Job shops that cut flat sheet need a flatbed fiber laser cutting machine for the common 3000 x 1500 mm sheet. Today their machine stands idle while a sheet is unloaded. They want the next sheet put on while the present one is being cut.

The buyer runs the machine daily in one or two shifts. Its own fitters must replace burnt or worn parts, optics windows and drive motors with hand tools, where the machine stands.

The hall is dry, 5 to 40 °C, with metal dust, hot slag and fume. It provides compressed air at 6 bar, oxygen and nitrogen, and an extractor for 2,000 m³/h whose 200 mm hose arrives at floor level from the loading end. A laser screen stands around the whole area; its door switch and light barrier must be able to stop the machine.

| Need | Target or limit |
|---|---|
| Output | 150 machines a year |
| Sheet | 3000 x 1500 mm, 700 kg, cut anywhere on it |
| Pause between sheets | 20 s at most |
| Loading | never disturbed by cutting; sheet 500 to 850 mm above the floor |
| Beam power | 1.5 kW |
| Traverse, both directions | 80 m/min |
| Contour accuracy | ±0.1 mm per metre |
| Reserve for a heavier cutting head | 5 kg |
| Supply | 400 V three-phase, 12 kW |
| Floor area with controls and cooling, closed | 8.5 x 4.2 m |
| Longest piece through the hall door | 5.5 m |
| Total mass | 5.0 t |
| Gap where moving parts close on covers | 25 mm or more (ISO 13854) |

# The design

**What has to move, and how hard**

A 700 kg sheet on a pallet of about 270 kg, with 50 kg in hand for slag, makes 1,020 kg. Moving that under a fixed head at 8 m/s² takes 8.2 kN. A gantry with carriage and head is about 200 kg and takes 1.6 kN. So the sheet lies still and the head flies over it.

**Where the second sheet waits**

| Layout | At the brief's limits | Result |
|---|---|---|
| Second pallet beside the bed | adds 1.7 m of width, and each change crosses a gantry rail | needs a lift over the rail |
| Pallets end to end, with a lift | must raise 10 kN at each change | one more heavy mechanism |
| Pallets end to end, on two fixed levels | head needs 140 mm more stroke | chosen |

The levels lie 140 mm apart. Slat tips are at 730 and 590 mm; the nozzle travels from 830 down to 570 mm, so it serves both.

**A bed that stays straight**

The bed is welded from rectangular tube, with top beams of 200 x 200 x 12. Filling these two beams with mineral concrete would damp them, but adds 2 x 0.176² x 4.43 x 2,400 = 660 kg and takes the 4.5 t machine past 5.0 t. They stay hollow.

Rail pads go on as raw 30 mm bar. After stress relief at 600 °C, the seats of rails and racks are milled in one set-up, level and parallel within 0.03 mm. The loading frame bolts on behind, so the longest piece is about 5.0 m with its nose fitted.

**A light beam on two drives**

The beam is a 6063 extrusion, 160 mm wide over a 232 mm foot and 200 mm high, with about 55 kg in its 2,120 mm. A 160 x 200 x 6 steel tube would weigh 70 kg before rail pads are welded on and relieved. With I of about 53 x 10⁶ mm⁴, a 51 kg carriage at mid-span bends the beam by 500 x 1760³ / (48 x 70,000 x 53 x 10⁶) = 0.015 mm.

A drive on one side would leave the far foot to trail, so each side has a servo, a 5:1 reducer and a helical pinion on its own rack.

| Axis | Needed | Given |
|---|---|---|
| Along the bed | 200 kg x 8 m/s² = 1.6 kN, plus the motors' own inertia | 2 x 800 N; 4.2 kN peak |
| Across | 51 kg x 7 m/s² = 357 N | 355 N; 1,060 N peak |
| Up and down | 16 kg x 9.81 = 157 N | 715 N from a 16 x 10 ball screw |
| Focus | small lens cell | 40 N |
| Pallets | 400 N rolling at 2 % + 2,040 kg x 0.68 m/s² = 1.8 kN | 3.1 kN |

A ball screw runs back under load, so the Z servo has a 1.3 N m brake; the slide asks for 157 x 0.01 / 2π = 0.25 N m. Profile rails of size 30, 25 and 20 guide the three axes.

At 80 m/min the servos turn at 2,000 rpm. The 850 W, 5.4 N m motors along the bed reach rated power at 1,500 rpm, so at full traverse about 600 N each remains continuously. Traverses are short, but the mean load over a real cutting job must still be worked out against that.

**Changing pallets with one motor**

A 1.5 kW worm gearmotor turns a cross shaft with a 23-tooth sprocket on each side. Their pitch diameter, 139.9 mm, matches the step between levels. The upper pallet is hitched to the top chain runs and the lower one to the bottom runs, so they pass each other in opposite directions.

Each pallet rolls on eight flanged wheels. Its 50 slats stand loose in four combs, which six 70 x 6 bearers carry on edge. The half-laps leave 45 mm of height. The busiest bearer takes about 1.2 kN, or 204 N m at an inner comb: 204,000 / (6 x 45² / 6) = 101 MPa, which S235 bears. Air cylinders press each pallet against its front buffers for cutting.

**Fume and slag**

Drawing 2,000 m³/h across the whole 3.16 x 1.76 m field gives 0.10 m/s. Four bays with dampers, one open at a time, give 0.40 m/s. Duct, inlets and spigot have nearly equal areas, about 30,000 mm². Slag slides down 45° chutes into four drawers on castors. Screwed-on hoods shield the duct and dampers.

**How the pieces are made at 150 a year**

This volume pays for programs, fixtures and the beam's extrusion die, but not for press tools or large castings.

| Pieces | Material | Process and what it asks |
|---|---|---|
| Bed, loading frame, pallets | S235 | sawn tube and laser-cut plate, welded; square ends |
| Nose, skins, housings, cabinet | DC01 | laser, brake; bend reliefs, hand-side edges broken 0.3 mm |
| Cover of the Z unit | 5052 | laser, brake; screwed front and back |
| Beam | 6063-T6 | extruded, sawn; 3 mm stock on milled seats |
| Gantry feet, saddle, Z unit | 6061-T6 | milled; open pockets |
| Wheels; stub axles | C45; S355 | turned; seat and groove in one chucking |
| Slats | S235 | laser-cut, unpainted, since the beam burns them |
| Windows | acrylic | laser-cut, taped in |

Bought: source, cutting head, chiller, servos, reducers, racks, rails, ball screw, chains, cylinders, valves and controls.

**Fiber, hoses and leads**

Three cable chains follow the axes. The small loop across the beam has a radius of 102 mm, so the source is ordered with a fiber rated for 100. The bed's chain is of a heavier series that carries its own upper run. The oil pump stands a metre from the oxygen valves.

**Stopping an open laser**

Four emergency stops and the hall's screen act on one safety relay. It drops the beam enable, shuts the gas and vents the cylinders at once. After 0.3 s it removes drive torque.

**Assembly and repair**

1. Weld, relieve and machine the bed; bolt on the loading frame.
2. Fit dampers and the chain drive, then the lower tracks and their pallet, then the upper ones.
3. Fit rails, gantry feet and beam; square and dowel them.
4. Fit carriage, Z unit and head, then covers, chains and cables.
5. Connect cabinet and chiller; test the stops.

Slats lift out by hand. Head windows sit in drawers. Hatches reach the servos of the two long axes and the mesh screws along the bed; the Z servo needs its cover off.

**Check against the brief**

| Target | Verdict |
|---|---|
| 150 a year | processes chosen for it, with no dedicated press tools; hours per machine and the fixtures for three a week are still to be worked out |
| Whole sheet, 700 kg | met: travel 3,060 x 1,540 mm on both levels, 3,040 x 1,520 mm once the switches move; bearer at 101 MPa |
| Pause of 20 s | to be tested: 2,632 mm at 340 mm/s plus 730 mm at a creep of 100 mm/s gives 15 s, or 17 s with the longer loading frame. Ramps, the head's lift and the catches' strokes must fit into the 3 s left and aren't timed yet |
| Loading undisturbed | **missed**: the parked pallet reaches under the gantry's rear end, so the last 400 mm of travel stays barred until the loader presses a release. Loading frame, tracks and chains must grow by 0.6 m: 0.4 m to clear the gantry, 0.2 m for its overrun and a partition. With a flap for the pallets, that partition must join the hall's screen on both sides, round the chiller, to shield the loader from the open 1.5 kW beam |
| Loading height | met: ball tops at 740 and 600 mm, within 500 to 850 mm. Seven balls a side carry 30 kg each, so sheets above 210 kg are set down by crane |
| Beam 1.5 kW | met by the source |
| 80 m/min | drives geared for it; to be tested for motor heat |
| ±0.1 mm per metre | to be tested near 20 °C, with the pinions' play set at the jack screws. Open at 40 °C: a free aluminium beam grows 20 x (0.023 - 0.012) = 0.22 mm per metre more than steel sheet, and takes its steel rack partly along. The controller needs a scale correction from a sensor on the beam, which isn't in the model yet |
| 5 kg reserve | to be tested: 51 kg at 1.33 m/s stops in 43 mm at peak force. The buffers stand at 45 mm, which leaves switch and drive under 2 ms to react. Along the bed the gantry takes about 57 of its 60 mm, which leaves 2 ms. The limit switches of both axes must move inward by 10 mm each, with cams 10 mm longer along the bed; 55 - 43 = 12 mm and 70 - 57 = 13 mm then leave 9 ms. Across the beam the pinion then has 8 mm to the switch when the carriage meets its buffer, so that rubber must give less, which is still to be checked |
| 12 kW | 5 + 2.5 + 0.2 + 0.24 + 2.85 = 10.8 kW while cutting; drive losses to be tested |
| Floor area | met: about 7.5 x 3.8 m, or 8.1 x 3.8 m with the longer frame, within 8.5 x 4.2 m |
| Longest piece | met: about 5.0 m, under 5.5 m |
| Mass | 4.5 t estimated, before longer frame and partition; to be weighed |
| 25 mm gaps | to be tested at the pallets' covers: 26 mm, of which the catch's push into the rubber buffers may take more than the spare 1 mm. Met in normal travel at the gantry and the head's cover: 65 mm or more. **Missed** if they overrun to their buffers, where about 11 mm remain at the bed's rear end covers and 20 mm beside the head's cover. The pallet buffers must close fully and remain a pinch point. Fixed shields must keep hands out of them. The pallets' covers must be cut back by what the buffers give, the end covers by 15 mm more than the axis buffers give (11 + 15 = 26 mm), and the gantry housings' edges beside the head's cover by 6 mm more than that give (20 + 6 = 26 mm) |
| Extractor and screen | met: 200 mm spigot, interlock socket |
| Hall's heat and dust | cabinet temperature at 40 °C, with metal dust in its three fan filters, to be worked out and tested |
| Repair in place | met for slats, windows, servos and the pallet gearmotor, which slides off its shaft once the corner cover is off; the Z unit needs greasing by hand |

The fiber's 2 mm of bend margin is thin, so any replacement must carry the same rating. The machine has no enclosure and may run only inside the hall's screen.

I have yet to put these changes into the model below. Partition, longer frame, buffer shields, wider gaps, moved switches and the beam's temperature sensor hold up its release.

design.py (build123d, millimetres) builds the pieces and their assembly, and ends with product, the parts list, where each made piece names the folder of its shop programs. Its other words: bodies: what moves as one, the first standing still; joins: how the copies of a body hold; joints: a tree, each at 0 in the pose drawn; stops: copies that meet at the end of a range; loops: pins that close a linkage; couples: gears, screws, belts and cables; springs: their two ends; cables: drawn only; order: each copy with the way it comes from, and how far; show: about six seconds of the product at work; beside: lies by the product; carries: the load of its use; yearly: how many are made in a year; spec: the ratings, loads, sizes and flows of such a product; drives: what moves each axis; tools: tool points with their payload. Part 1 of 7:

FILE: design.py
"""Open fiber laser cutter, format 3015, with a two-level pallet changer and a control cabinet.

X runs along the beam, Y along the bed from the nose, Z up from the floor. Repeated pieces stand on
their own origin; single pieces stand on the datum of their link (bed, gantry, carriage, cabinet)."""

import math
from contextlib import contextmanager
from dataclasses import dataclass, replace

from build123d import *


X, Y, Z = Vector(1, 0, 0), Vector(0, 1, 0), Vector(0, 0, 1)
CUT = Mode.SUBTRACT
SIDES = (1, -1)  # right, left

# Standard fasteners: coarse pitch, clearance hole, counterbore, heads (across, high, key)
PITCH = {3: 0.5, 4: 0.7, 5: 0.8, 6: 1, 8: 1.25, 10: 1.5, 12: 1.75, 14: 2, 16: 2, 20: 2.5}
CLEARANCE = {3: 3.4, 4: 4.5, 4.2: 4.8, 5: 5.5, 6: 6.6, 8: 9, 10: 11, 12: 13.5, 14: 15.5, 16: 17.5}
COUNTERBORE = {3: 6.5, 5: 9.5, 6: 11, 8: 15}
HEADS = {
    "ISO4762": {3: (5.5, 3, 2.5), 4: (7, 4, 3), 5: (8.5, 5, 4), 6: (10, 6, 5), 8: (13, 8, 6), 10: (16, 10, 8)},
    "ISO7380": {4: (7.6, 2.2, 2.5), 5: (9.5, 2.75, 3), 6: (10.5, 3.3, 4)},
    "ISO10642": {5: (11.2, 3.1, 3), 6: (13.44, 3.72, 4), 8: (17.92, 4.96, 5), 10: (22.4, 6.2, 6)},
    "ISO4017": {14: (21, 8.8, 0)},
    "TAPPING": {4.2: (8, 3.4, 2.5)},
}
TAPPING_PILOT, STUD_HOLE, CLINCH_HOLE = 3.2, 4, 8.7

# Travels, and where the axes stand
Y_TRAVEL, X_TRAVEL = 3060, 1540  # between the limit switches
Y_RUN_OUT, X_RUN_OUT = 60, 45  # on to the buffers; from full speed the drives stop the gantry in 56 and the carriage in 39
Z_RANGE, FOCUS_RANGE = (-230, 30), (-12, 10)
BEAM_Y, CARRIAGE_X, NOZZLE_Z = 1350, -30, 800
HEAD_Y = -285  # optical axis, from the beam's centre
WORK_Y = 2060  # middle of the sheet
Y_RANGE = tuple(WORK_Y - HEAD_Y - BEAM_Y + e * (Y_TRAVEL / 2 + Y_RUN_OUT) for e in (-1, 1))
X_RANGE = tuple(e * (X_TRAVEL / 2 + X_RUN_OUT) - CARRIAGE_X for e in (-1, 1))

# Skins and nose
SKIN, PANEL = 1.5, 2  # sheet thicknesses
EDGE_BREAK = 0.3  # on the cut edges of sheets that a hand meets
HALF_WIDTH, SKIN_LOW, SKIN_TOP, SKIN_ROUND, LIP_X = 1130, 184, 731, 30, 1081
SEAMS = (340, 2400, 4750)
APRON_Y, END_CAP_Y = 285, 4325
SKIRT_LOW, SKIRT_END, SKIRT_ROUND = 80, 695, 70
NOSE_Y, NOSE_LEAN = 24, 9  # the face at the skin's lower edge; degrees
NOSE_BRACKET, NOSE_BRACKET_Z, NOSE_BRACKET_PITCH = (205, 30, 40), 375, 80  # length, flat leg, upright leg; height and pitch of its screws
DOOR_HALF, DOOR_V, DOOR_GAP = 1079, (16, 489), 3  # v is measured up the face
REVEAL_HALF, REVEAL_V, DOOR_TUBE = 1055, (64, 455), (20, 20, 1.5, 3)
WINDOW_HALF, WINDOW_V, WINDOW_T, TAPE_T = 1035, (92, 430), 4, 1.5
GRILLE_LOW, DOOR_HINGE_X, DOOR_PULL_X = -50, (-980, 0, 980), 710
GRILLE_SLOT = (6, 28, 20, 106)  # width, height, pitch, count
STAY_X, STAY_ENDS, STAY_LUG, STAY_SHOULDER = 1056.5, ((380, -50), (175, -140)), (24, 6), 8  # gas springs: (v, outward) on door and bed
STAY_LENGTH, STAY_STROKE, STAY_TUBE, DOOR_SWING = 365, 150, (18, 198), 90
VENT_Y, VENT_Z, VENT, VENT_SLOT = (208, 448), 445, (104, 212), (6, 19, 15)  # slots: width, upright pitch, count
REAR_HALF, REAR_LOW, REAR_SKIN_END = 1040, 222, 7050
CORNER_Y, CORNER_IN, CORNER_OUT, CORNER_LOW, CORNER_RISE = (6880, 7390), 830, REAR_HALF + 4, 155, 20
GUARD_X, GUARD_HALF, GUARD_HOLE_Y, GUARD_SLOT, SHAFT_GUARD = (822, 897), 91, (32, 62), 38, (70, 24, -24)  # guards about the drive shaft
FINGER_GAP = 26  # left wherever a pallet closes on a cover (ISO 13854)

# Bed; tubes are (width, height, wall, corner radius)
TOP_TUBE, LOW_TUBE, POST_TUBE, TIE_TUBE = (200, 200, 12, 20), (200, 100, 10, 18), (200, 200, 10, 18), (100, 40, 5, 8)
SIDE_X, BED_Y = 980, (260, 4685)
BED_LOW, POST_LOW, POST_TOP, BED_TOP = 190, 290, 450, 650
INNER_X, OUTER_X = SIDE_X - TOP_TUBE[0] / 2, SIDE_X + TOP_TUBE[0] / 2
BAY = 790
STATIONS = [410 + BAY * i for i in range(5)] + [4580]
BAYS = [y + BAY / 2 for y in STATIONS[:4]]
FLANGE_T, FOOT_X, FOOT_PLATE_T, FOOT_PLATE_Z, FOOT_STUD = 15, 790, 20, 90, 125
SKIN_POST_Y, SKIN_POST = (400, 1370, 2340, 2460, 3540, 4620), (20, 40)
DUCT, DUCT_T, DUCT_Y, DUCT_SEAM, INLET = (280, 120), 4, (360, 4700), 3690, (400, 76)  # duct and inlets are as large as the spigot's bore
DUCT_Z = POST_LOW + DUCT[1] / 2
PLENUM, PLENUM_LENGTH, SPIGOT_D, SPIGOT_WALL = (350, 250, 6, 12), 150, 200, 3
DAMPER_STROKE, DAMPER_X, DAMPER_BRIDGE = 50, 228, (220, 35)  # x: the cylinder's shoulder; half the bracket's span and width
SLAG_HOOD_X, SLAG_HOOD_SLOPE, SLAG_HOOD_LEG = (240, 380), 20, 45  # x: its knee and its edge
DRAWER, DRAWER_Z = (1300, 630, 100), 70

# Pallets and their drive
PALLET_TUBE, PALLET_Z, LEVEL_STEP = (50, 80, 6, 9), 670, 140  # z: the middle of the upper frame
BALL_X, BALL_PITCH, PALLET_HALF = 780, 515, 1590
END_BAR_Y = 3 * BALL_PITCH
SLATS, SLAT_PITCH, SLAT_T, SLAT_LENGTH, SLAT_Z, TOOTH = 50, 60, 3, 1500, (-5, 60), (30, 22)
COMB_X, COMB_T, COMB_Z = (-720, -240, 240, 720), 4, (-40, 30)
BEARER_Y, BEARER_T, LAP_Z, SLOT_PLAY = (-1080, -660, -240, 240, 660, 1080), 6, 5, 0.4  # bearers stand on edge between two slats, half-lapped with the combs
WHEEL_Y, WHEEL_D, TRACK, TRACK_X = (-1380, -460, 460, 1380), 70, 30, 830
WHEEL_SEAT, AXLE_SEAT, IDLER_SEAT = 46.99, 19.99, 20.01  # bearings 6204: 47 M7 in the wheel, 20 h6 on its axle, 20 k6 on the idler pin
BORE_CLIP, BORE_GROOVE, BORE_GROOVE_Z = (1.75, 4.4, 6.4, 7.3, 2.5), 49.5, (7.05, 8.9)  # DIN 472 47: thickness, back, lugs, their gap, plier holes
TRACK_Z = [PALLET_Z - WHEEL_D / 2 - TRACK / 2 - k * LEVEL_STEP for k in (0, 1)]
BED_TRACK_Y, REAR_TRACK_Y = (470, 4700), (4701, 7040)
BED_BLOCK_Y, REAR_BLOCK_Y = [520 + 550 * i for i in range(8)] + [4650], [4780 + 555 * i for i in range(5)]
CHAIN_X, CHAIN_PITCH, CHAIN_ROLLER, CHAIN_PLATE, SPROCKET_TEETH, CHAIN_SPAN = 862, 19.05, 12.07, 16.1, 23, 196  # ISO 606 12B-1
LINK_PLATFORM = 13.5  # ISO 606 12B attachment: its platform over the chain's pins
SPROCKET_R = CHAIN_PITCH / 2 / math.sin(math.pi / SPROCKET_TEETH)
IDLER_Y, SHAFT_Z, SHAFT_D, SHAFT_X = 3470, 580, 30, (-945, 1005)
SHAFT_Y, PALLET_TRAVEL = IDLER_Y + CHAIN_SPAN * CHAIN_PITCH, 176.5 * CHAIN_PITCH
REAR_TUBE, REAR_TIE, REAR_Y, REAR_TIE_Y, LEG_X = (100, 200, 10, 18), (100, 100, 8, 14), (4715, 7110), (5300, 6180, 7060), 660
STOP_POST_X, STOP_POST, PALLET_BUFFER, HITCH = 400, (60, 30, 250), (40, 30), (50, 40, 20)
IDLER_PLATE, IDLER_SLOTS, IDLER_TAKE_UP, TENSION_BLOCK = ((-35, 200), 70, 10), (105, 165), 20, (212, 228)  # along the bed from the idler
KEY, GEARBOX_KEY, KEYWAY_DEPTH = (32, 8), (80, 8), 4  # DIN 6885 8 x 7
CATCH_TUBE, CATCH_PLATE_T, CATCH_HEAD_T, CATCH_HEAD_Z = (40, 80, 4, 7), 8, 20, (34, 59)
CATCH_GUIDE_Y, CATCH_GUIDE_D, CATCH_BUSH, CATCH_SPARE = -45, 25, (40, 112, 50, 8, 51), 10  # bush: across, long, flange, its thickness, bolt circle; stroke left at the pallet
DECK_BEARER_X, DECK_BEARER_T, DECK_LIP, ANCHOR_T = (-720, 0, 720), 8, 30, 5
CATCH_X, CATCH_STROKES, CATCH_SLOPE, CATCH_ROLLER, CATCH_REACH = 300, (300, 100), 45, 40, 75


@dataclass(frozen=True)
class Guide:
    """A profile rail and its block, to the catalogue."""

    size: int
    rail: tuple  # width, height, waist
    hole: tuple  # pitch, screw, hole, counterbore, its depth
    block: tuple  # width, top, underside, length, steel length
    taps: tuple  # pitch along, pitch across, depth
    length: float

    def holes(self):
        return spaced(round(self.length / self.hole[0]), self.hole[0])


# Guides, racks and drives
Y_GUIDE = Guide(30, (28, 26, 20.5), (80, 8, 9, 14, 12), (60, 45, 6, 97.4, 70), (40, 40, 10), 3840)
X_GUIDE = Guide(25, (23, 22, 16.6), (60, 6, 7, 11, 9), (48, 40, 5.5, 84, 58), (35, 35, 8), 1860)
Z_GUIDE = Guide(20, (20, 17.5, 14.6), (60, 5, 6, 9.5, 8.5), (44, 30, 4.6, 77.5, 50.5), (36, 32, 6), 440)
MODULE, PINION_TEETH, PINION_FEED, RATIO = 2, 30, 200, 5  # feed: mm a turn
PINION_R, RACK_PITCH = PINION_FEED / 2 / math.pi, PINION_FEED / PINION_TEETH
HELIX = math.acos(math.pi * MODULE / RACK_PITCH)
RACK, RACK_HOLE, RACK_HOLE_PITCH, Y_RACK_HOLES, X_RACK_HOLES = 24, 9, 125, 28, 14
MESH = RACK - MODULE + PINION_R  # from the rack's back to the pinion's axis
PINION_HIGH, PINION_LIFT, PINION_BORE, PINION_GRIP, END_WASHER = 54, 2, 22, 0.02, (30, 6)  # lift: over the rack's seat; grip: the shaft's interference
PINION_RECESS, END_THREAD = END_WASHER[1] + 0.5, 19
SEAT_Z, SHOULDER, RAIL_X, RACK_X, PAD_X, PAD_LENGTH = 670, 4, 930, 986, (908, 1018), 1960
PAD_STOCK = 30  # thickness of the raw pads: 10 over the seats, for the tubes' bow and the pull of the welds
REDUCER_HIGH, REDUCER_PILOT, REDUCER_CIRCLE, MOTOR_PLATE = 105, 80, 100, ((-50, 62), 180, 12)
CLAMP_AT, CLAMP_SLOT = [(u, v) for u in (-22, 30) for v in (-76, 76)], 15  # u points at the rack
Y_SERVO, X_SERVO, Z_SERVO = (130, 145, 110, 8, 22, 150), (80, 90, 70, 5, 19, 125), (60, 70, 50, 4, 14, 145)  # flange, bolt circle, pilot, screw, shaft, length
STOP_BLOCK, AXIS_BUFFER, BUFFER_Z, STRIKER_T = (70, 36, 32), (25, 20), 21, 5
SWITCH, SWITCH_EYE, SWITCH_LEAD = (30, 18, 10), 8, 4  # the sensing spot lies off the middle, away from the screws, and sees an edge this far ahead
Y_SWITCH_X, X_SWITCH_Y, SWITCH_CAM, CAM_SUNK = RACK_X - 13, 20, (55, 20, 28), 10
SENSOR_HIGH, SPACER_HIGH = 25, 10
FLAG, FLAG_Z, FLAG_GAP = (6, 50, 25), -18, 4  # on each pallet's front bar; z from the frame's middle; gap to the end sensor
OIL_BLOCK, OIL_VALVE, OIL_WAY, OIL_WAY_Y = (72, 16, 20), (9, 12), 22, (168, -105)  # valves: pitch, height; the hole for their lines in foot and saddle

# Gantry; y from the beam's centre
HOOD_Y, HOOD_STEP_Y = (-160, 380), 118
HOOD_LOW, HOOD_LEDGE, MOTOR_BOX_TOP, HOOD_TOP = 760, 860, 1062, 1195
HOOD_TOE_X, HOOD_IN_X, HOOD_OUT_X, HOOD_LEAN = 866, 965, 1149, 4
MOTOR_OPENING, MOTOR_CABLE_WAY = ((972, 1108), (830, 1042), 5), ((1000, 1100), (940, 1040), 15)
MESH_OPENING, MESH_OPENING_Z = (206, 156), 956  # in the motor box's inner wall
FOOT_Y = (HOOD_Y[0] + SKIN + STRIKER_T, HOOD_Y[1] - SKIN - STRIKER_T)
Y_MID = BEAM_Y + sum(HOOD_Y) / 2 + sum(Y_RANGE) / 2  # middle of pads, rails and racks
PLATE_T, FOOT_SPAN, Y_BLOCK_Y, Y_DRIVE_Y = 25, (866, 1071), (-100, 320), 250
FOOT_LOW = SEAT_Z + Y_GUIDE.block[1]
FOOT_TOP = FOOT_LOW + PLATE_T
BEAM_HALF, BEAM_WIDE, BEAM_LOW, BEAM_TOP, BEAM_LIP, BEAM_EDGE_R = 1060, 160, 840, 1040, (116, 18), 2
RIB_X, BEAM_BOLT_Y, DOWEL_Y = (880, 1030), 99, 30
BEAM_CABLE_WAYS = {"Large cable bush": (38, 985, 44), "Small cable bush": (-15, BEAM_TOP + 5, 13)}  # y, z and hole in the end plates
TOP_RAIL_Y, FRONT_RAIL_Z, X_RACK_Y, X_BLOCK_X = -50, 900, 72, 52
Y_BELLOWS, Y_BELLOWS_Z, Y_ANCHOR, PLEAT = (868, 1070), (668, 728), 2155, 18  # anchors: each way from the middle
X_BELLOWS, X_BELLOWS_Z = (-122, 102), (872, 1102)

# Carriage and Z unit; x from the carriage's middle
COVER_HALF, COVER_Y, COVER_LOW, COVER_TOP, COVER_STEP, COVER_BROW = 125, (-375, 255), 866, 1482, (105, 1462), (206, 12)
COVER_CHIN, COVER_SCREW_Y, COVER_SCREW_Z, SIGHT, SIGHT_T = (112, 1108, 1214), -200, (945, 1406), (86, 890, 1460), 3
COVER_FLANGE, COVER_FLANGE_Z = 26, ((880, 1450), (1335, 1450))  # for the screwed front and back
BODY_HALF, BODY_Y, BODY_Z, CHANNEL = 95, (-155, -120), (864, 1316), (42, -135)
SADDLE_LOW, SADDLE_REAR = BEAM_TOP + X_GUIDE.block[1], 104
SADDLE_TOP = SADDLE_LOW + PLATE_T
RACK_DROP = {"Y": FOOT_TOP - SEAT_Z, "X": SADDLE_TOP - BEAM_TOP}
Z_RAIL_X, Z_BLOCK_Z, SCREW_Y, SCREW_Z, NUT_Z, NUT_D, LEAD = 66, (1135, 1230), -160, (878, 1242), (1140, 1180), 28, 10
SLIDE_HALF, SLIDE_Y, SLIDE_Z, SLIDE_TIP = 107, (-200, -185), (950, 1280), (65, 50)
Z_MOTOR_Z = BODY_Z[1] + MOTOR_PLATE[2]
CARRIER_T, CARRIER_Z, BRACKET_T = 6, (930, 1295), 3

# Cable chains
LINK_PITCH, LINK_HIGH, WIDE_LINK, NARROW_LINK = 62, 50, 115, 75
LINK_PEG, LINK_PEG_IN = 10, 8  # the stops between the cheeks, and how far they lie inside the rim
Y_LINK, Y_LOOP_R = (91, 84), 177  # pitch and height of a heavier series, whose upper run spans 2.1 m unsupported
Y_CHAIN_X, Y_TRAY_Z, Y_TRAY_Y, Y_CHAIN_ENDS, TRAY_ARM_Y = -1210, (175, 180), (300, 2120), (2040, 1470), (800, 1300, 1900)
TRAY_ARM_T, CHAIN_ARM_T = 12, 8
RISER_X, RISER_Y, RISER_TOP = (-1276, -1160), (122, 272), 1110  # guard between the Y and X chains
FLOOR_COVER = ((-1670, -1300), (524, 728), 38)  # from the cabinet to the Y chain tray
X_CHAIN_Y, X_CHAIN_TOP, X_CHAIN_ENDS, TRAY = 188, 1293, (206, 0), (128, 30)
Z_CHAIN_Y, Z_CHAIN_ENDS = 190, (1390, 1422)

# Cabinet; x from its middle, y from its front
CABINET_AT, CAB_HALF, CAB_DEEP, CAB_LOW, CAB_TOP, CAB_ROUND = (-2110, 5), 435, 875, 70, 1528, 70
TRIM_Y, RECESS_HALF, RECESS_Z, CONSOLE_LEAN, CONSOLE_Y = (62, 117), 395, (1052, 1425), 14, 30
FAN_Y, FAN_Z, SOCKET_AT = 503, (600, 922, 1244), (708, 1162)
CAB_DOOR_HALF, FRONT_DOOR_Z, REAR_DOOR_Z, CAB_DOOR_DEEP, CAB_HINGE = 400, (135, 705), (150, 1430), 14, 120
LOCK_X, LOCK_GRIP = 55 - CAB_DOOR_HALF, CAB_DOOR_DEEP + PANEL + 1
CAB_STAY_ENDS, STAY_POST, CAB_RAIL_LENGTH = ((-287, 34), (-47, 50)), (20, 60), 640  # on door and shelf
KEYBOARD, KEYBOARD_Z, KEYBOARD_BEARER_Y = (580, 58), 992, (317, 367)
REAR_PANEL_HALF, REAR_PANEL_Z, STAY_ARM = 430, (125, 1440), (30, 6, 1412)  # the rear door's frame; its stay's arm: width, thickness, height
BACKPLATE_HALF, BACKPLATE_Y, BACKPLATE_Z, BACKPLATE_T, SHELF_Z = 372, 430, (560, 1400), 4, (190, 480)  # both shelves lie behind the front door
CABLE_WAY, ENTRY_T, MAIN_SWITCH_AT, GLAND_AT, INTERLOCK_AT = ((310, 385), (480, 720), 15), 12, (650, 1150), (650, 480), (760, 640)
BOARD, BOARD_T, BOARD_HOLES, BOARD_SOCKETS = (160, 100), 1.6, ((42, 75), 45), ((-64, -39), (4, 40), (0, -40))  # sockets: supply, inputs, outputs
CHILLER_AT, CHILLER, CHILLER_PANEL = (-1585, 3900), (530, 720, 1140), ((60, 660), (350, 830))  # the sunk filter panel: middle, size

BED = Location()
GANTRY = Pos(0, BEAM_Y, 0)
CARRIAGE = Pos(CARRIAGE_X, BEAM_Y, 0)
CABINET = Pos(*CABINET_AT, 0)
PALLETS = [Pos(0, WORK_Y, PALLET_Z), Pos(0, WORK_Y + PALLET_TRAVEL, PALLET_Z - LEVEL_STEP)]
NOSE = Location((0, NOSE_Y, SKIN_LOW), (90 - NOSE_LEAN, 0, 0))  # x across, y up the face, z outward
CONSOLE = Location((0, CONSOLE_Y, RECESS_Z[0]), (90 - CONSOLE_LEAN, 0, 0))  # likewise, in the cabinet


# ---------------------------------------------------------------- features


def spaced(count, pitch, middle=0):
    return [middle + (i - (count - 1) / 2) * pitch for i in range(count)]


def about(middle, size):
    return middle - size / 2, middle + size / 2


def mid(span):
    return (span[0] + span[1]) / 2


def long(span):
    return span[1] - span[0]


def corners(u, v, r=0):
    return [(u[0], v[0], r), (u[1], v[0], r), (u[1], v[1], r), (u[0], v[1], r)]


def square(circle):
    """Four holes on a bolt circle."""
    half = circle / 2 / math.sqrt(2)
    return [(a * half, b * half) for a in SIDES for b in SIDES]


def aim(at, way, x=None):
    """The place at a point whose z axis looks along way."""
    return Plane(Vector(at), x_dir=x, z_dir=way).location


def point(place, *at):
    return (place * Pos(*at)).position


def heading(place, way=Z):
    return point(place, *way) - place.position


def half_turn(y):
    """From the right side to the left, about an upright axis at y."""
    return Pos(0, 2 * y, 0) * Rot(0, 0, 180)


def outline(points):
    """A closed sketch through (u, v) or (u, v, corner radius)."""
    with BuildSketch() as sketch:
        Polygon(*[p[:2] for p in points], align=None)
        for u, v, radius in (p for p in points if len(p) > 2 and p[2]):
            fillet(sketch.vertices().sort_by_distance((u, v, 0))[0], radius)
    return sketch.sketch


def folded(path, t):
    """Section of a bent sheet that lies to the left of path; a third number is a bend's outside radius."""
    at = [Vector(*p[:2]) for p in path]
    ways = [(b - a).normalized() for a, b in zip(at, at[1:])]
    near, far = [], []
    for p, here, before, after in zip(path, at, ways[:1] + ways, ways + ways[-1:]):
        turn = before.cross(after).Z
        outside = p[2] if len(p) > 2 else 2 * t
        radii = (0, 0) if abs(turn) < 1e-9 else (outside, outside - t) if turn > 0 else (outside - t, outside)
        other = here + Z.cross(before + after) * (t / (1 + before.dot(after)))
        near.append((here.X, here.Y, radii[0]))
        far.append((other.X, other.Y, radii[1]))
    return near + far[::-1]


def prism(axis, points, span, mode=Mode.ADD):
    """Extrudes an outline over a span of an axis; points are (y, z) for x, (x, z) for y and (x, y) for z."""
    plane, way = {"x": (Plane.YZ, X), "y": (Plane.XZ, Y), "z": (Plane.XY, Z)}[axis]
    extrude(Pos(way * min(span)) * (plane * outline(points)), amount=abs(long(span)), dir=way, mode=mode)


def block(x, y, z, mode=Mode.ADD):
    with Locations((mid(x), mid(y), mid(z))):
        Box(abs(long(x)), abs(long(y)), abs(long(z)), mode=mode)


def rods(starts, way, d, length, mode=Mode.ADD):
    with Locations(*[aim(at, way) for at in starts]):
        Cylinder(d / 2, length, align=(Align.CENTER, Align.CENTER, Align.MIN), mode=mode)


def disc(d, z, mode=Mode.ADD, at=((0, 0),)):
    rods([(*p, z[0]) for p in at], Z, d, long(z), mode)


def hexagon(flats, z, mode=Mode.ADD):
    r = flats / math.sqrt(3)
    prism("z", [(r * math.cos(k * math.pi / 3), r * math.sin(k * math.pi / 3)) for k in range(6)], z, mode)


def turned(profile, mode=Mode.ADD):
    """Revolves (radius, z) about the z axis."""
    revolve(Plane.XZ * outline(profile), axis=Axis.Z, mode=mode)


def tube(axis, section, span):
    wide, high, wall, radius = section
    prism(axis, corners(about(0, wide), about(0, high), radius), span)
    prism(axis, corners(about(0, wide - 2 * wall), about(0, high - 2 * wall), radius - wall), span, CUT)


def channel(axis, across, base, tip, t, span):
    """A sheet bent to a U, with its web's outside at base and its legs' ends at tip."""
    path = [(across[0], tip), (across[0], base), (across[1], base), (across[1], tip)]
    prism(axis, folded(path if tip > base else path[::-1], t), span)


def pan(wide, deep, high, t):
    """A tray on z = 0 with four flanges and relieved corners."""
    channel("y", about(0, wide), 0, high, t, about(0, deep - 5 * t))
    channel("x", about(0, deep), 0, high, t, about(0, wide - 5 * t))


def break_edges(sheet):
    """Chamfers the cut edges on both faces of a sheet. Round holes, which screws, studs and buttons cover, stay square."""
    sides = {}
    for face in sheet.faces():
        for edge in face.edges():
            sides.setdefault(edge, []).append(face)
    skin, cut_edges = list(sheet.faces().filter_by(GeomType.PLANE).sort_by(SortBy.AREA)[-2:]), []
    for face in skin:
        for edge in face.edges():
            a, b = (side.normal_at(edge @ 0.5) for side in sides[edge])
            if a.dot(b) > 0.99:  # on round a bend
                skin += [side for side in sides[edge] if side not in skin]
            elif not edge.is_closed:
                cut_edges.append(edge)
    chamfer(cut_edges, EDGE_BREAK)


def mirrored(part):
    with BuildPart() as other:
        add(mirror(part, about=Plane.YZ, mode=Mode.PRIVATE))
    return other.part


# ---------------------------------------------------------------- screws

THREAD_LOCK, PATCH = "thread lock", "nylon patch"  # medium-strength adhesive; DIN 267-28 patch where the adhesive would crack an ABS housing


@dataclass
class Screws:
    """Like screws: each seat is a place under a head, in the link's coordinates, with z out of the work."""

    kind: str
    d: float
    length: float
    seats: list
    lock: str = THREAD_LOCK

    def behind(self, grip):
        """The seats of their nuts."""
        return on(self.seats, [aim((0, 0, -grip), -Z, Y)])

    def within(self, part, place):
        """The seats, in the coordinates of a piece at that place, whose screws reach it."""
        box = part.part.bounding_box()
        seats = [place.inverse() * seat for seat in self.seats]
        ends = [(seat.position, point(seat, 0, 0, -self.length)) for seat in seats]
        return [seat for seat, (a, b) in zip(seats, ends) if all(min(p, q) < hi and max(p, q) > lo for p, q, lo, hi in zip(a, b, box.min, box.max))]


def seats(points, out, both=False):
    """Seats at points with the heads toward out; both adds their mirror images on the left."""
    return [aim((s * x, y, z), Vector(s * out.X, out.Y, out.Z)) for s in (SIDES if both else (1,)) for x, y, z in points]


def on(places, local):
    return [place * each for place in places for each in local]


def clear(part, screws, place=BED, sunk=0, d=None):
    """Clearance holes; sunk is the depth of their counterbores."""
    d = d or CLEARANCE[screws.d]
    with Locations(*screws.within(part, place)):
        Cylinder(d / 2, screws.length, align=(Align.CENTER, Align.CENTER, Align.MAX), mode=CUT)
        if sunk:
            Cylinder(COUNTERBORE[screws.d] / 2, sunk, align=(Align.CENTER, Align.CENTER, Align.MIN), mode=CUT)
        if screws.kind == "ISO10642":
            rim = HEADS[screws.kind][screws.d][0] / 2
            Cone(1, rim, rim - 1, align=(Align.CENTER, Align.CENTER, Align.MAX), mode=CUT)


def tap(part, screws, place=BED, through=0):
    """Threads two pitches past the screws' tips over a deeper core hole, or on by through; pilots for tapping screws."""
    down = (Align.CENTER, Align.CENTER, Align.MAX)
    with Locations(*screws.within(part, place)):
        if screws.kind == "TAPPING":
            Cylinder(TAPPING_PILOT / 2, screws.length, align=down, mode=CUT)
        elif through:
            Cylinder(screws.d / 2, screws.length + through, align=down, mode=CUT)
        else:
            pitch = PITCH[screws.d]
            Cylinder(screws.d / 2, screws.length + 2 * pitch, align=down, mode=CUT)
            Cylinder((screws.d - pitch) / 2, screws.length + 4 * pitch, align=down, mode=CUT)


def make_screw(kind, d, length):
    across, high, key = HEADS[kind][d]
    r, head, tip = d / 2, across / 2, -length
    point_in, point_up = (1.7, 3.4) if kind == "TAPPING" else (0.5, 0.5)
    shank = [(0, tip), (r - point_in, tip), (r, tip + point_up)]
    with BuildPart() as screw:
        if kind == "ISO4017":
            turned(shank + [(r, 0), (0, 0)])
            hexagon(across, (0, high))
        elif kind == "ISO10642":
            turned(shank + [(r, -high), (head, 0), (0, 0)])
            hexagon(key, (-0.6 * high, 0), CUT)
        else:
            rim = [(head, 0.9 * high), (0.9 * head, high)] if kind == "ISO4762" else [(head, 0.3 * high), (0.55 * head, high)]
            turned(shank + [(r, 0), (head, 0), *rim, (0, high)])
            hexagon(key, (0.45 * high, high), CUT)
    return screw.part


def make_nut(d, flats, high, insert=0):
    with BuildPart() as nut:
        hexagon(flats, (0, high - insert))
        disc(0.9 * flats, (0, high))
        disc(d, (0, high), CUT)
    return nut.part


def make_clinch_nut():
    with BuildPart() as nut:
        turned([(3, -0.9), (CLINCH_HOLE / 2, -0.9), (CLINCH_HOLE / 2, 0), (5.5, 0), (5.5, 4), (3, 4)])
    return nut.part


def make_edge_guard(u, v, radius, t):
    """Lines an opening in a sheet whose face lies on z = 0."""
    with BuildPart() as guard:
        for grown, span, mode in ((4, (0, 1.5), Mode.ADD), (-0.2, (-t, 0), Mode.ADD), (-2, (-t, 1.5), CUT)):
            prism("z", corners(about(mid(u), long(u) + 2 * grown), about(mid(v), long(v) + 2 * grown), radius + grown), span, mode)
    return guard.part


def make_ring(bore, outside, high):
    with BuildPart() as ring:
        disc(outside, (0, high))
        disc(bore, (0, high), CUT)
    return ring.part


# ---------------------------------------------------------------- places that several pieces share

BED_FEET = [Pos(s * FOOT_X, STATIONS[i], FOOT_PLATE_Z) for s in SIDES for i in (0, 2, 4, 5)]
REAR_FEET = [Pos(s * LEG_X, y, FOOT_PLATE_Z) for s in SIDES for y in REAR_TIE_Y]
FLANGES = [aim((s * SIDE_X, BED_Y[1] + FLANGE_T, mid((POST_TOP, BED_TOP))), Y, s * X) for s in SIDES]
SKIN_POSTS = [Pos(s * (OUTER_X + SKIN_POST[0] / 2), y, 0) for s in SIDES for y in SKIN_POST_Y]
ANCHORS = [aim((s * mid(Y_BELLOWS), Y_MID + e * Y_ANCHOR, BED_TOP), Z, e * X) for s in SIDES for e in (-1, 1)]
BED_BLOCKS, REAR_BLOCKS = ([aim((s * INNER_X, y, z), -s * X, Y) for s in SIDES for z in TRACK_Z for y in row] for row in (BED_BLOCK_Y, REAR_BLOCK_Y))
TRACKS = [aim((s * TRACK_X, 0, z), s * Z, s * X) for s in SIDES for z in TRACK_Z]
PALLET_REACH = END_BAR_Y + PALLET_TUBE[0] / 2
STOP_POSTS = [aim((s * STOP_POST_X, y + e * (PALLET_REACH + PALLET_BUFFER[1]), POST_TOP), Z, e * X) for e, y in ((-1, WORK_Y), (1, WORK_Y + PALLET_TRAVEL)) for s in SIDES]
DAMPERS = [aim((DAMPER_X, y, DUCT_Z), -X, Y) for y in BAYS]
SLAG_HOODS = [Pos(0, y, POST_LOW + DUCT[1]) for y in BAYS]
CATCH_WAY = Vector(0, -math.cos(math.radians(CATCH_SLOPE)), math.sin(math.radians(CATCH_SLOPE)))
CATCHES = [aim(Vector(s * CATCH_X, WORK_Y + PALLET_REACH + CATCH_ROLLER / 2, PALLET_Z - 22 - k * LEVEL_STEP) - CATCH_WAY * (stroke - CATCH_SPARE + CATCH_REACH), CATCH_WAY, X) for k, (s, stroke) in enumerate(zip(SIDES, CATCH_STROKES))]
BALLS = [aim((s * BALL_X, y, PALLET_TUBE[1] / 2), Z, Y) for s in SIDES for y in spaced(7, BALL_PITCH)] + [Pos(s * BALL_X / 3, -END_BAR_Y, PALLET_TUBE[1] / 2) for s in SIDES]
WHEELS = on(PALLETS, [aim((s * TRACK_X, y, 0), s * X) for s in SIDES for y in WHEEL_Y])
IDLERS = [aim((s * CHAIN_X, IDLER_Y, SHAFT_Z), -s * X, Z) for s in SIDES]
IDLER_PLATES = [aim((s * INNER_X, IDLER_Y, SHAFT_Z), -s * X, Y) for s in SIDES]
SPROCKETS = [aim((s * CHAIN_X, SHAFT_Y, SHAFT_Z), -s * X, Z) for s in SIDES]
HITCH_AT = IDLER_Y + 7.5 * CHAIN_PITCH - WORK_Y  # over a link of the chain
HITCH_Z = SHAFT_Z + LEVEL_STEP / 2 + LINK_PLATFORM + HITCH[2] / 2 - PALLET_Z  # on that link's platform
HITCHES = [aim((s * (BALL_X + PALLET_TUBE[0] / 2), HITCH_AT, HITCH_Z), Z, s * X) for s in SIDES]
BEARING_PLATES = [aim((s * (INNER_X + FLANGE_T), SHAFT_Y, SHAFT_Z), s * X, s * Y) for s in SIDES]
KEYS = [aim((x, SHAFT_Y, SHAFT_Z + SHAFT_D / 2 - KEYWAY_DEPTH), Z, X) for x in (CHAIN_X - 12, 12 - CHAIN_X, 955)]
SERVICE = aim((-450, STATIONS[0] - LOW_TUBE[0] / 2 - 4, 400), -Y, X)
SERVICE_UNITS = {"Oil pump": (960, 0, 130, 220, 120), "Gas valve block": (-150, 90, 130, 90, 80), "Dump valve": (20, 90, 60, 80, 60), "Air valve island": (170, 90, 150, 100, 70), "Air filter": (205, -65, 60, 76, 60), "Sensor hub": (60, -70, 150, 60, 35)}  # x, y, width, height, depth
TRAY_ARMS = [Pos(0, y, 0) for y in TRAY_ARM_Y]

Y_RAILS = [aim((s * RAIL_X, Y_MID, SEAT_Z), Z, Y) for s in SIDES]
Y_BLOCKS = [aim((s * RAIL_X, y, SEAT_Z), Z, Y) for s in SIDES for y in Y_BLOCK_Y]
Y_RACKS = [aim((s * RACK_X, Y_MID, SEAT_Z), Z, -s * Y) for s in SIDES]
X_RAILS = [Pos(0, TOP_RAIL_Y, BEAM_TOP), aim((0, -BEAM_WIDE / 2, FRONT_RAIL_Z), -Y, X)]
X_BLOCKS = on(X_RAILS, [Pos(s * X_BLOCK_X, 0, 0) for s in SIDES])
X_RACK = aim((0, X_RACK_Y, BEAM_TOP), Z, -X)
Z_RAILS = [aim((s * Z_RAIL_X, BODY_Y[0], BODY_Z[0] + Z_GUIDE.length / 2), -Y, Z) for s in SIDES]
Z_BLOCKS = [aim((s * Z_RAIL_X, BODY_Y[0], z), -Y, Z) for s in SIDES for z in Z_BLOCK_Z]
Y_DRIVES = [aim((s * (RACK_X + MESH), Y_DRIVE_Y, FOOT_TOP), Z, -s * X) for s in SIDES]
X_DRIVE = aim((0, X_RACK_Y - MESH, SADDLE_TOP), Z, Y)
DRIVES = [*on([GANTRY], Y_DRIVES), CARRIAGE * X_DRIVE]
MOTOR_SEAT = Pos(0, 0, MOTOR_PLATE[2] + REDUCER_HIGH)
Z_MOTOR = Pos(0, SCREW_Y, Z_MOTOR_Z)
FIXED_SUPPORT, FLOATING_SUPPORT, BALL_NUT = Pos(0, SCREW_Y, SCREW_Z[1]), Pos(0, SCREW_Y, SCREW_Z[0]), Pos(0, SCREW_Y, NUT_Z[0])
HEAD = Pos(0, HEAD_Y, NOZZLE_Z)

# Stops stand with the buffer's seat on their origin and x pointing away from the travel
Y_REACH, X_REACH = (Y_TRAVEL + long(FOOT_Y)) / 2 + STRIKER_T, X_TRAVEL / 2 + BODY_HALF + STRIKER_T
RIB_SPAN = (RAIL_X + Y_GUIDE.rail[0] / 2, RACK_X)  # the pad's rib is the shoulder of both rail and rack
Y_STOPS = [aim((s * mid(RIB_SPAN), Y_MID + e * (Y_REACH + Y_RUN_OUT + AXIS_BUFFER[1]), SEAT_Z + SHOULDER), Z, e * Y) for s in SIDES for e in (-1, 1)]
X_STOPS = [aim((e * (X_REACH + X_RUN_OUT + AXIS_BUFFER[1]), X_SWITCH_Y, BEAM_TOP), Z, e * X) for e in (-1, 1)]
# Each switch trips as its tongue leaves the travel, and the cam behind the tongue keeps it tripped through the run-out
Y_SWITCHES = [aim((s * Y_SWITCH_X, Y_MID + e * (Y_REACH - SWITCH_EYE + SWITCH_LEAD), SEAT_Z + SHOULDER), Z, -e * Y) for s in SIDES for e in (-1, 1)]
X_SWITCHES = [aim((e * (X_REACH + SWITCH_EYE + SWITCH_LEAD), X_SWITCH_Y, BEAM_TOP), Z, e * X) for e in (-1, 1)]  # their bodies point outward, clear of the pinion
Y_CAMS = [aim((s * Y_SWITCH_X, y, FOOT_LOW), -Z, e * Y) for s in SIDES for e, y in zip(SIDES, FOOT_Y)]
X_CAMS = [aim((s * BODY_HALF, X_SWITCH_Y, SADDLE_LOW), -Z, -s * X) for s in SIDES]
Z_DOG_Z, Z_DOG_HIGH = 1210, 30
Z_SWITCHES = [aim((-BODY_HALF, mid(BODY_Y), Z_DOG_Z + end + e * (Z_DOG_HIGH / 2 + SWITCH_EYE - 1)), -X, e * Z) for e, end in zip((-1, 1), Z_RANGE)]
# The end sensors look across the travel from a stop post's side, so that a flag slides past them while the buffers give
PALLET_SWITCHES = [STOP_POSTS[1] * aim((-STOP_POST[0] / 2, STOP_POST[1] / 2, PALLET_Z + FLAG_Z - POST_TOP - k * LEVEL_STEP), -X, Z) for k in (0, 1)]
PALLET_FLAG = Pos(PALLET_SWITCHES[0].position.X + SENSOR_HIGH + FLAG_GAP, -PALLET_REACH, FLAG_Z)
SLOW_SWITCHES = [aim((-BALL_X, STATIONS[i], POST_TOP + SPACER_HIGH), Z, Y) for i in (1, 4)]  # under the lower pallet's side: they call for creep speed
OIL_BLOCKS = [Pos(s * RAIL_X, 138, FOOT_TOP) for s in SIDES] + [Pos(0, -80, SADDLE_TOP)]

HOOD_SLOPE = math.tan(math.radians(HOOD_LEAN))
WRAP_Y, MOTOR_WRAP_Y = (HOOD_Y[0] + SKIN, HOOD_STEP_Y), (HOOD_STEP_Y, HOOD_Y[1] - SKIN)
TOE_Y = (HOOD_Y[0] + SKIN, X_BELLOWS[0] - 3)


def hood_x(z):
    """The leaning outside of a gantry housing."""
    return HOOD_OUT_X - (z - HOOD_LOW) * HOOD_SLOPE


HATCHES = [turn * aim((hood_x(990), mid(WRAP_Y), 990), Vector(1, 0, HOOD_SLOPE), Y) for turn in (BED, half_turn(mid(WRAP_Y)))]
COVER_HATCH = aim((-COVER_HALF, 5, 1292), -X, Y)
MESH_HATCHES = [aim((s * HOOD_IN_X, mid(MOTOR_WRAP_Y), MESH_OPENING_Z), -s * X, Y) for s in SIDES]
VENTS = [aim((s * (HALF_WIDTH - 1.5 * SKIN), y, VENT_Z), X, Y) for s in SIDES for y in VENT_Y]
VENT_LEAN = math.tan(math.radians(NOSE_LEAN))
VENT_STUDS = [(e * (VENT[1] / 2 + 12) * VENT_LEAN, e * (VENT[1] / 2 + 12)) for e in SIDES]
GRILLE_STUDS = [(x, GRILLE_LOW - 12) for x in spaced(4, 680)]
VENT_SEATS = [[vent * aim((*at, s * SKIN / 2), -s * Z) for at in VENT_STUDS] for vent, s in zip(VENTS, (1, 1, -1, -1))]  # on the back of the sheet, z inward
GRILLE_SEATS = [NOSE * aim((*at, -PANEL), -Z) for at in GRILLE_STUDS]
STAY_PINS = [[NOSE * aim((s * STAY_X, *end), -s * X, Z) for s in SIDES] for end in STAY_ENDS]  # on the door, on the bed
NOSE_HINGES = [NOSE * aim((x, DOOR_V[1] + DOOR_GAP / 2, 7), X, Y) for x in DOOR_HINGE_X]
NOSE_BRACKETS = [aim((s * SIDE_X, STATIONS[0] - POST_TUBE[1] / 2, NOSE_BRACKET_Z), s * Z, s * X) for s in SIDES]
NOSE_STOP, LEFT_STOP = aim((-HALF_WIDTH, 215, 670), -X), aim((-REAR_HALF, 6800, 600), -X)  # emergency stops
REAR_STOP, RELEASE = (aim((900, CORNER_Y[1] + 4, z), Y) for z in (620, 540))  # at the loading station


@dataclass
class CableChain:
    """A chain of links in a plane: x runs from the fixed end to the bend, y across to the moving run."""

    axis: str
    plane: Location
    links: int
    radius: float
    end: float  # x of the last pin, as drawn
    sense: int  # which way that pin goes with its axis
    between: tuple
    stop_radius: float  # at which its links lock, so that the loop carries itself
    pitch: float = LINK_PITCH
    high: float = LINK_HIGH

    def pins(self, travel=0):
        end, bow = self.end + self.sense * travel, math.pi * self.radius
        centre = (self.links * self.pitch - bow + end) / 2

        def along(s):
            turn = min(max(s - centre, 0), bow) / self.radius
            return min(s, centre) + self.radius * math.sin(turn) - max(s - centre - bow, 0), self.radius * (1 - math.cos(turn))

        for _ in range(6):
            s, pins = 0, [(0, 0)]
            for _ in range(self.links):
                for _ in range(6):
                    s += self.pitch - math.dist(along(s), pins[-1])
                pins.append(along(s))
            centre += (end - pins[-1][0]) / 2
        return pins

    def angles(self, travel=0):
        pins = self.pins(travel)
        return [math.degrees(math.atan2(abs(b[1] - a[1]), b[0] - a[0])) for a, b in zip(pins, pins[1:])]

    def bends(self, travel=0):
        angles = self.angles(travel)
        return [b - a for a, b in zip(angles, angles[1:])]

    def stop_angle(self):
        return math.degrees(2 * math.asin(self.pitch / 2 / self.stop_radius))

    def places(self):
        """The middle of each link."""
        return [self.plane * Pos(*pin) * Rot(0, 0, angle) * Pos(self.pitch / 2, 0) for pin, angle in zip(self.pins(), self.angles())]

    def end_seats(self):
        return seats([(0, 4 - self.high / 2, e * 20) for e in SIDES], Y)

    def bodies(self):
        return [self.between[0], *(f"{self.axis} chain link {i}" for i in range(1, self.links - 1)), self.between[1]]


Y_RUN_Z, X_RUN_Z = Y_TRAY_Z[1] + Y_LINK[1] / 2, MOTOR_BOX_TOP + PANEL + LINK_HIGH / 2
Y_CHAIN_TOP = Y_RUN_Z + 2 * Y_LOOP_R
Y_CHAIN = CableChain("Y", aim((Y_CHAIN_X, Y_CHAIN_ENDS[0], Y_RUN_Z), -X, -Y), 31, Y_LOOP_R, -long(Y_CHAIN_ENDS), -1, ("frame", "gantry"), 175, *Y_LINK)
X_CHAIN = CableChain("X", GANTRY * aim((X_CHAIN_ENDS[0], X_CHAIN_Y, X_RUN_Z), -Y, X), 27, (X_CHAIN_TOP - X_RUN_Z) / 2, CARRIAGE_X + long(X_CHAIN_ENDS), 1, ("gantry", "carriage"), 100)
Z_CHAIN = CableChain("Z", CARRIAGE * aim((0, Z_CHAIN_Y, Z_CHAIN_ENDS[0]), X, Z), 17, (Z_CHAIN_Y - HEAD_Y) / 2, long(Z_CHAIN_ENDS), 1, ("carriage", "slide"), 175)
CHAINS = (Y_CHAIN, X_CHAIN, Z_CHAIN)
Y_LINKS, X_LINKS, Z_LINKS = Y_CHAIN.places(), X_CHAIN.places(), Z_CHAIN.places()
OVER = Rot(180, 0, 0)  # an end bracket that is screwed on from outside the loop
WIDE_ENDS, NARROW_ENDS = [Y_LINKS[0], Y_LINKS[-1], X_LINKS[0], X_LINKS[-1] * OVER], [Z_LINKS[0] * OVER, Z_LINKS[-1] * OVER]

BACKPLATE = aim((0, BACKPLATE_Y, 0), Y, -X)  # x across as seen from the rear door, y up
PANEL_UNITS = {  # width, height, depth, and where on the backplate
    "Servo drive": (60, 170, 180, [(x, 1290) for x in spaced(4, 90, -180)]),
    "Pallet inverter": (90, 170, 150, [(55, 1290)]),
    "Motion controller": (220, 120, 45, [(230, 1290)]),
    "Main breaker": (54, 85, 75, [(315, 990)]),
    "Mains filter": (70, 150, 80, [(245, 990)]),
    "Branch breakers": (180, 85, 75, [(112, 990)]),
    "Contactor": (56, 85, 100, [(-14, 990), (132, 720)]),
    "Brake contactor": (45, 70, 100, [(60, 620)]),
    "Safety relay": (24, 100, 115, [(-62, 990)]),
    "Power supply": (62, 125, 115, [(-118, 990)]),
    "Terminal row": (420, 50, 45, [(-120, 720)]),
    "Height controller": (150, 100, 45, [(250, 720)]),
    "Focus driver": (118, 76, 34, [(-40, 620)]),
    "Wiring duct": (700, 40, 60, [(0, 1130), (0, 840)]),
}
UNIT_PLACES = {name: [BACKPLATE * Pos(*at) for at in unit[3]] for name, unit in PANEL_UNITS.items()}
RELAY_BOARD = BACKPLATE * Pos(-255, 985, SPACER_HIGH)
BOARD_POSTS = [(a * x, b * BOARD_HOLES[1]) for x in BOARD_HOLES[0] for a in SIDES for b in SIDES]
FANS = [aim((CAB_HALF, FAN_Y, z), X, Y) for z in FAN_Z]
SOCKET = aim((CAB_HALF, *SOCKET_AT), X, Y)
MAIN_SWITCH, GLAND, INTERLOCK = (aim((-CAB_HALF, *at), -X, -Y) for at in (MAIN_SWITCH_AT, GLAND_AT, INTERLOCK_AT))
PLUG_WAY = Vector(0.5, -1, 0).normalized()
MONITOR = CONSOLE * Pos(-150, 200)
BUTTONS = [CONSOLE * Pos(x, v) for v in (150, 75) for x in (135, 240)]  # the last is the emergency stop
KEYBOARD_AT = aim((0, 0, KEYBOARD_Z), -Y, X)


class CabinetDoor:
    """The places of a door that covers a span of height on a face of the cabinet; its z points inward, and its hinges lie at +x."""

    def __init__(self, name, face, span, stay_z):
        self.body, self.lock_body = f"{name} door", f"{name} lock"
        self.face, self.span = face, span
        self.place = face * aim((0, -CAB_DOOR_DEEP, mid(span)), Y, -X)
        self.hinges = [self.place * aim((CAB_DOOR_HALF + 7, e * (long(span) / 2 - 90), CAB_DOOR_DEEP - 7), Y, X) for e in SIDES]
        self.lock = self.place * Pos(LOCK_X, 0)
        self.stay_pins = [face * aim((*end, stay_z - STAY_POST[1]), -Z, -Y) for end in CAB_STAY_ENDS]

    def opening(self):
        return corners(about(0, 2 * CAB_DOOR_HALF - 50), (self.span[0] + 25, self.span[1] - 25), 10)


FRONT_DOOR = CabinetDoor("cabinet", BED, FRONT_DOOR_Z, SHELF_Z[1] - BRACKET_T)
REAR_DOOR = CabinetDoor("cabinet rear", half_turn((CAB_DEEP + PANEL) / 2), REAR_DOOR_Z, STAY_ARM[2])  # to the breakers and drives
CAB_CORNERS = [(s * 385, y) for s in SIDES for y in (180, 760)]
SOURCE, COMPUTER = Pos(0, 420, SHELF_Z[0]), Pos(0, 215, SHELF_Z[1])

# ---------------------------------------------------------------- screw patterns

TRACK_SCREWS = Screws("ISO10642", 10, 50, on(BED_BLOCKS + REAR_BLOCKS, [Pos(0, 0, INNER_X - TRACK_X + TRACK / 2)]))
FLANGE_BOLTS = Screws("ISO4017", 14, 30, on(FLANGES, [Pos(50, e * 50, FLANGE_T) for e in SIDES]))
BUFFER_SEATS = seats([(0, 0, PALLET_Z - 20 - POST_TOP - k * LEVEL_STEP) for k in (0, 1)], -Y)  # the rear posts reach only the lower pallet
PALLET_BUFFER_STUDS = Screws("stud", 8, 18, on(STOP_POSTS[:2], BUFFER_SEATS) + on(STOP_POSTS[2:], BUFFER_SEATS[1:]))
DECK_SCREWS = Screws("ISO7380", 5, 12, on(STOP_POSTS[:2], [Pos(e * 18, STOP_POST[1] / 2, STOP_POST[2] + PANEL) for e in SIDES]))
BALL_SCREWS = Screws("ISO7380", 4, 8, on(BALLS, [Pos(e * 28, 0, 2) for e in SIDES]))
HITCH_REACH, LINK_T = CHAIN_X - BALL_X - PALLET_TUBE[0] / 2, 1.8
HITCH_SCREWS = Screws("ISO4762", 6, 30, on(HITCHES, [Pos(HITCH_REACH - CHAIN_PITCH, e * CHAIN_PITCH / 2, 10) for e in SIDES]), lock="")

DAMPER_REACH = DAMPER_X - DUCT[0] / 2
DAMPER_SCREWS = Screws("ISO7380", 4, 8, on(DAMPERS, seats([(a * (DAMPER_BRIDGE[0] + 25), b * 20, DAMPER_REACH - DUCT_T) for a in SIDES for b in SIDES], -Z)))
SLAG_HOOD_SCREWS = Screws("ISO7380", 6, 10, on(SLAG_HOODS, seats([(-DUCT[0] / 2 - DUCT_T, e * 250, 15 - SLAG_HOOD_LEG) for e in SIDES], -X)))
CATCH_BUSH_SCREWS = Screws("ISO4762", 5, 10, [Pos(u, CATCH_GUIDE_Y + v, CATCH_PLATE_T + 2.9) for u, v in square(CATCH_BUSH[4])])
CATCH_GUIDE_SCREW = Screws("ISO4762", 10, 40, [Pos(0, CATCH_GUIDE_Y, CATCH_HEAD_Z[1])])
IDLER_SCREWS = Screws("ISO4762", 10, 25, on(IDLER_PLATES, [Pos(u, 0, IDLER_PLATE[2] + 2) for u in IDLER_SLOTS]))
TENSION_SCREW = Screws("ISO4762", 8, 40, seats([(IDLER_PLATE[0][1] + 40, 0, 8)], X))
GEARBOX_BOLTS = Screws("ISO4762", 10, 130, [Pos(a * 45, b * 60, 116) for a in SIDES for b in SIDES])
BEARING_BOLTS = Screws("ISO4017", 14, 30, [Pos(e * 58.5, 0, 12) for e in SIDES])
SERVICE_SCREWS = Screws("ISO7380", 4, 8, [SERVICE * Pos(x, y + e * (high / 2 + 8), 3) for x, y, _, high, _ in SERVICE_UNITS.values() for e in SIDES], PATCH)


def rail_screws(guide, length, rails):
    return Screws("ISO4762", guide.hole[1], length, on(rails, [Pos(x, 0, guide.rail[1] - guide.hole[4]) for x in guide.holes()]))


def block_taps(guide):
    return [(a * guide.taps[0] / 2, b * guide.taps[1] / 2) for a in SIDES for b in SIDES]


def block_screws(guide, length, grip, blocks):
    return Screws("ISO4762", guide.hole[1], length, on(blocks, [Pos(*at, guide.block[1] + grip) for at in block_taps(guide)]))


def rack_screws(count, racks):
    return Screws("ISO4762", 6, 30, on(racks, [Pos(x, RACK_HOLE, RACK - 7) for x in spaced(count, RACK_HOLE_PITCH)]))


def stop_screws(stops):
    return Screws("ISO4762", 8, 35, on(stops, [Pos(x, 0, STOP_BLOCK[2] - 9) for x in (34, 56)]))


def switch_screws(switches):
    return Screws("ISO4762", 3, 12, on(switches, [Pos(9, e * 4.5, 6) for e in SIDES]), PATCH)


Y_RAIL_SCREWS, X_RAIL_SCREWS, Z_RAIL_SCREWS = rail_screws(Y_GUIDE, 30, Y_RAILS), rail_screws(X_GUIDE, 25, X_RAILS), rail_screws(Z_GUIDE, 20, Z_RAILS)
Y_BLOCK_SCREWS, SADDLE_SCREWS = block_screws(Y_GUIDE, 25, 16, Y_BLOCKS), block_screws(X_GUIDE, 25, 18, X_BLOCKS[:2])
FRONT_BLOCK_SCREWS, Z_BLOCK_SCREWS = block_screws(X_GUIDE, 16, 8.5, X_BLOCKS[2:]), block_screws(Z_GUIDE, 12, 7, Z_BLOCKS)
Y_RACK_SCREWS, X_RACK_SCREWS = rack_screws(Y_RACK_HOLES, Y_RACKS), rack_screws(X_RACK_HOLES, [X_RACK])
STOP_SCREWS = stop_screws(Y_STOPS + on([GANTRY], X_STOPS))
AXIS_BUFFER_STUD = Screws("stud", 6, 12, seats([(0, 0, BUFFER_Z)], -X))
CAM_SCREWS = Screws("ISO4762", 6, 30, [Pos(x, 0, SWITCH_CAM[2] - CAM_SUNK) for x in spaced(2, 30, SWITCH_CAM[0] / 2)])
SWITCH_SCREWS = switch_screws(Y_SWITCHES + on([GANTRY], X_SWITCHES) + on([CARRIAGE], Z_SWITCHES))
SENSOR_SCREWS = Screws("ISO4762", 3, 12, on(PALLET_SWITCHES, [Pos(e * 18, 0, 6) for e in SIDES]), PATCH)
SLOW_SWITCH_SCREWS = Screws("ISO4762", 3, 20, on(SLOW_SWITCHES, [Pos(e * 18, 0, 6) for e in SIDES]), PATCH)
OIL_BLOCK_SCREWS = Screws("ISO4762", 5, 30, [Pos(e * 30, 0, OIL_BLOCK[2]) for e in SIDES])

BEAM_BOLTS = Screws("ISO4762", 10, 140, seats([(x, e * BEAM_BOLT_Y, BEAM_LOW + BEAM_LIP[1]) for x in RIB_X for e in SIDES], Z, both=True))
END_PLATE_SCREWS = Screws("ISO4762", 6, 16, seats([(BEAM_HALF + STRIKER_T, y, z) for y, z in ((0, BEAM_TOP - 8), (0, 936), (-71, FRONT_RAIL_Z))], X, both=True))
Y_STRIKERS = [aim((s * mid(Y_BELLOWS), y + e * STRIKER_T / 2, 0), Z, s * X) for s in SIDES for e, y in zip((-1, 1), FOOT_Y)]
X_STRIKERS = [Pos(s * (BODY_HALF + STRIKER_T / 2), 0, 0) for s in SIDES]
Y_STRIKER_SCREWS = Screws("ISO10642", 5, 16, [seat for e, y in zip((-1, 1), FOOT_Y) for seat in seats([(x, y + e * STRIKER_T, FOOT_LOW + PLATE_T / 2) for x in (895, 1045)], e * Y, both=True)])
X_STRIKER_SCREWS = Screws("ISO10642", 5, 16, seats([(BODY_HALF + STRIKER_T, y, SADDLE_LOW + 10) for y in (-90, 75)], X, both=True))
HOUSING_SCREWS = Screws("ISO7380", 5, 8, [seat for e, y in zip((-1, 1), HOOD_Y) for seat in seats([(x, y, HOOD_LOW + 22) for x in (895, 1045)], e * Y, both=True)])
HATCH_SCREWS = Screws("TAPPING", 4.2, 9.5, on(HATCHES, [Pos(a * 120, b * 100, SKIN) for a in SIDES for b in SIDES]))
COVER_HATCH_SCREWS = replace(HATCH_SCREWS, seats=on([COVER_HATCH * HATCHES[0].inverse()], HATCH_SCREWS.seats[:4]))
MOTOR_HATCH_SCREWS = Screws("TAPPING", 4.2, 9.5, seats([(x, HOOD_Y[1] + SKIN, z) for x in (985, 1105) for z in about(mid(MOTOR_OPENING[1]), long(MOTOR_OPENING[1]) + 18)], Y, both=True))
MESH_HATCH_SCREWS = Screws("TAPPING", 4.2, 9.5, on(MESH_HATCHES, [Pos(a * (MESH_OPENING[0] / 2 + 10), b * 60, SKIN) for a in SIDES for b in SIDES]))
X_TRAY_SCREWS = Screws("TAPPING", 4.2, 9.5, seats([(HOOD_IN_X + 18, y, MOTOR_BOX_TOP + PANEL) for y in (267, 297)], Z, both=True))
Y_TRAY_SCREWS = Screws("ISO10642", 5, 12, seats([(Y_CHAIN_X, y, Y_TRAY_Z[1]) for y in TRAY_ARM_Y], Z))
CHAIN_ARM_SCREWS = Screws("ISO4762", 6, 20, seats([(-1061, y, FOOT_TOP + CHAIN_ARM_T) for y in (76, 148)], Z))

# In a drive's coordinates: z = 0 under the motor plate, x toward the rack
CLAMP_SCREWS = Screws("ISO4762", 8, 30, [Pos(u, v, MOTOR_PLATE[2] + 4) for u, v in CLAMP_AT])
REDUCER_SCREWS = Screws("ISO4762", 6, 16, seats([(u, v, 6.5) for u, v in square(REDUCER_CIRCLE)], -Z))
PINION_SCREW = Screws("ISO10642", 8, 20, seats([(0, 0, PINION_RECESS - END_WASHER[1])], -Z))  # from the pinion's lower face
JACK_BLOCK = (68, 84)
JACK_BLOCK_SCREWS = Screws("ISO4762", 5, 25, [Pos(mid(JACK_BLOCK), e * 16, MOTOR_PLATE[2]) for e in SIDES])
JACK_SCREW = Screws("ISO4762", 6, 30, seats([(JACK_BLOCK[1], 0, MOTOR_PLATE[2] / 2)], X))
Y_MOTOR_SCREWS, X_MOTOR_SCREWS, Z_MOTOR_SCREWS = (Screws("ISO4762", servo[3], 20, [Pos(*at, 10) for at in square(servo[1])]) for servo in (Y_SERVO, X_SERVO, Z_SERVO))

BODY_SCREWS = Screws("ISO4762", 8, 25, seats([(x, CHANNEL[1] + 8.5, SADDLE_LOW + PLATE_T / 2) for x in (22, 82)], -Y, both=True))
SUPPORT_SCREWS = Screws("ISO4762", 6, 45, seats([(23, CHANNEL[1] - 32.5, z) for z in (SCREW_Z[0] - 8, SCREW_Z[1] + 1, SCREW_Z[1] + 14)], -Y, both=True))
NUT_SCREWS = Screws("ISO4762", 5, 20, on([BALL_NUT], seats([(*at, -10) for at in square(38)], -Z)))
NUT_BRACKET_SCREWS = Screws("ISO4762", 5, 16, seats([(23, SLIDE_Y[1] - 7, z) for z in (NUT_Z[0] + 8, NUT_Z[1] - 8)], -Y, both=True))
Z_MOUNT_SCREWS = Screws("ISO4762", 6, 25, seats([(x, mid(BODY_Y) + 5, Z_MOTOR_Z) for x in (52,)], Z, both=True))
HEAD_SCREWS = Screws("ISO4762", 6, 20, seats([(48, SLIDE_Y[0] - 10, NOZZLE_Z + z) for z in (170, 260)], -Y, both=True))
DOG_SCREWS = Screws("ISO7380", 4, 10, seats([(-SLIDE_HALF - BRACKET_T, mid(SLIDE_Y), Z_DOG_Z + e * 8) for e in SIDES], -X))
SLIDE_BRACKET_SCREWS = Screws("ISO7380", 5, 12, seats([(24, SLIDE_Y[0] - BRACKET_T, z) for z in (1215, 1248)], -Y, both=True))
SHELF_SCREWS = Screws("ISO4762", 6, 16, seats([(x, SADDLE_REAR + BRACKET_T, SADDLE_LOW + PLATE_T / 2) for x in (-60, 0, 60)], Y))
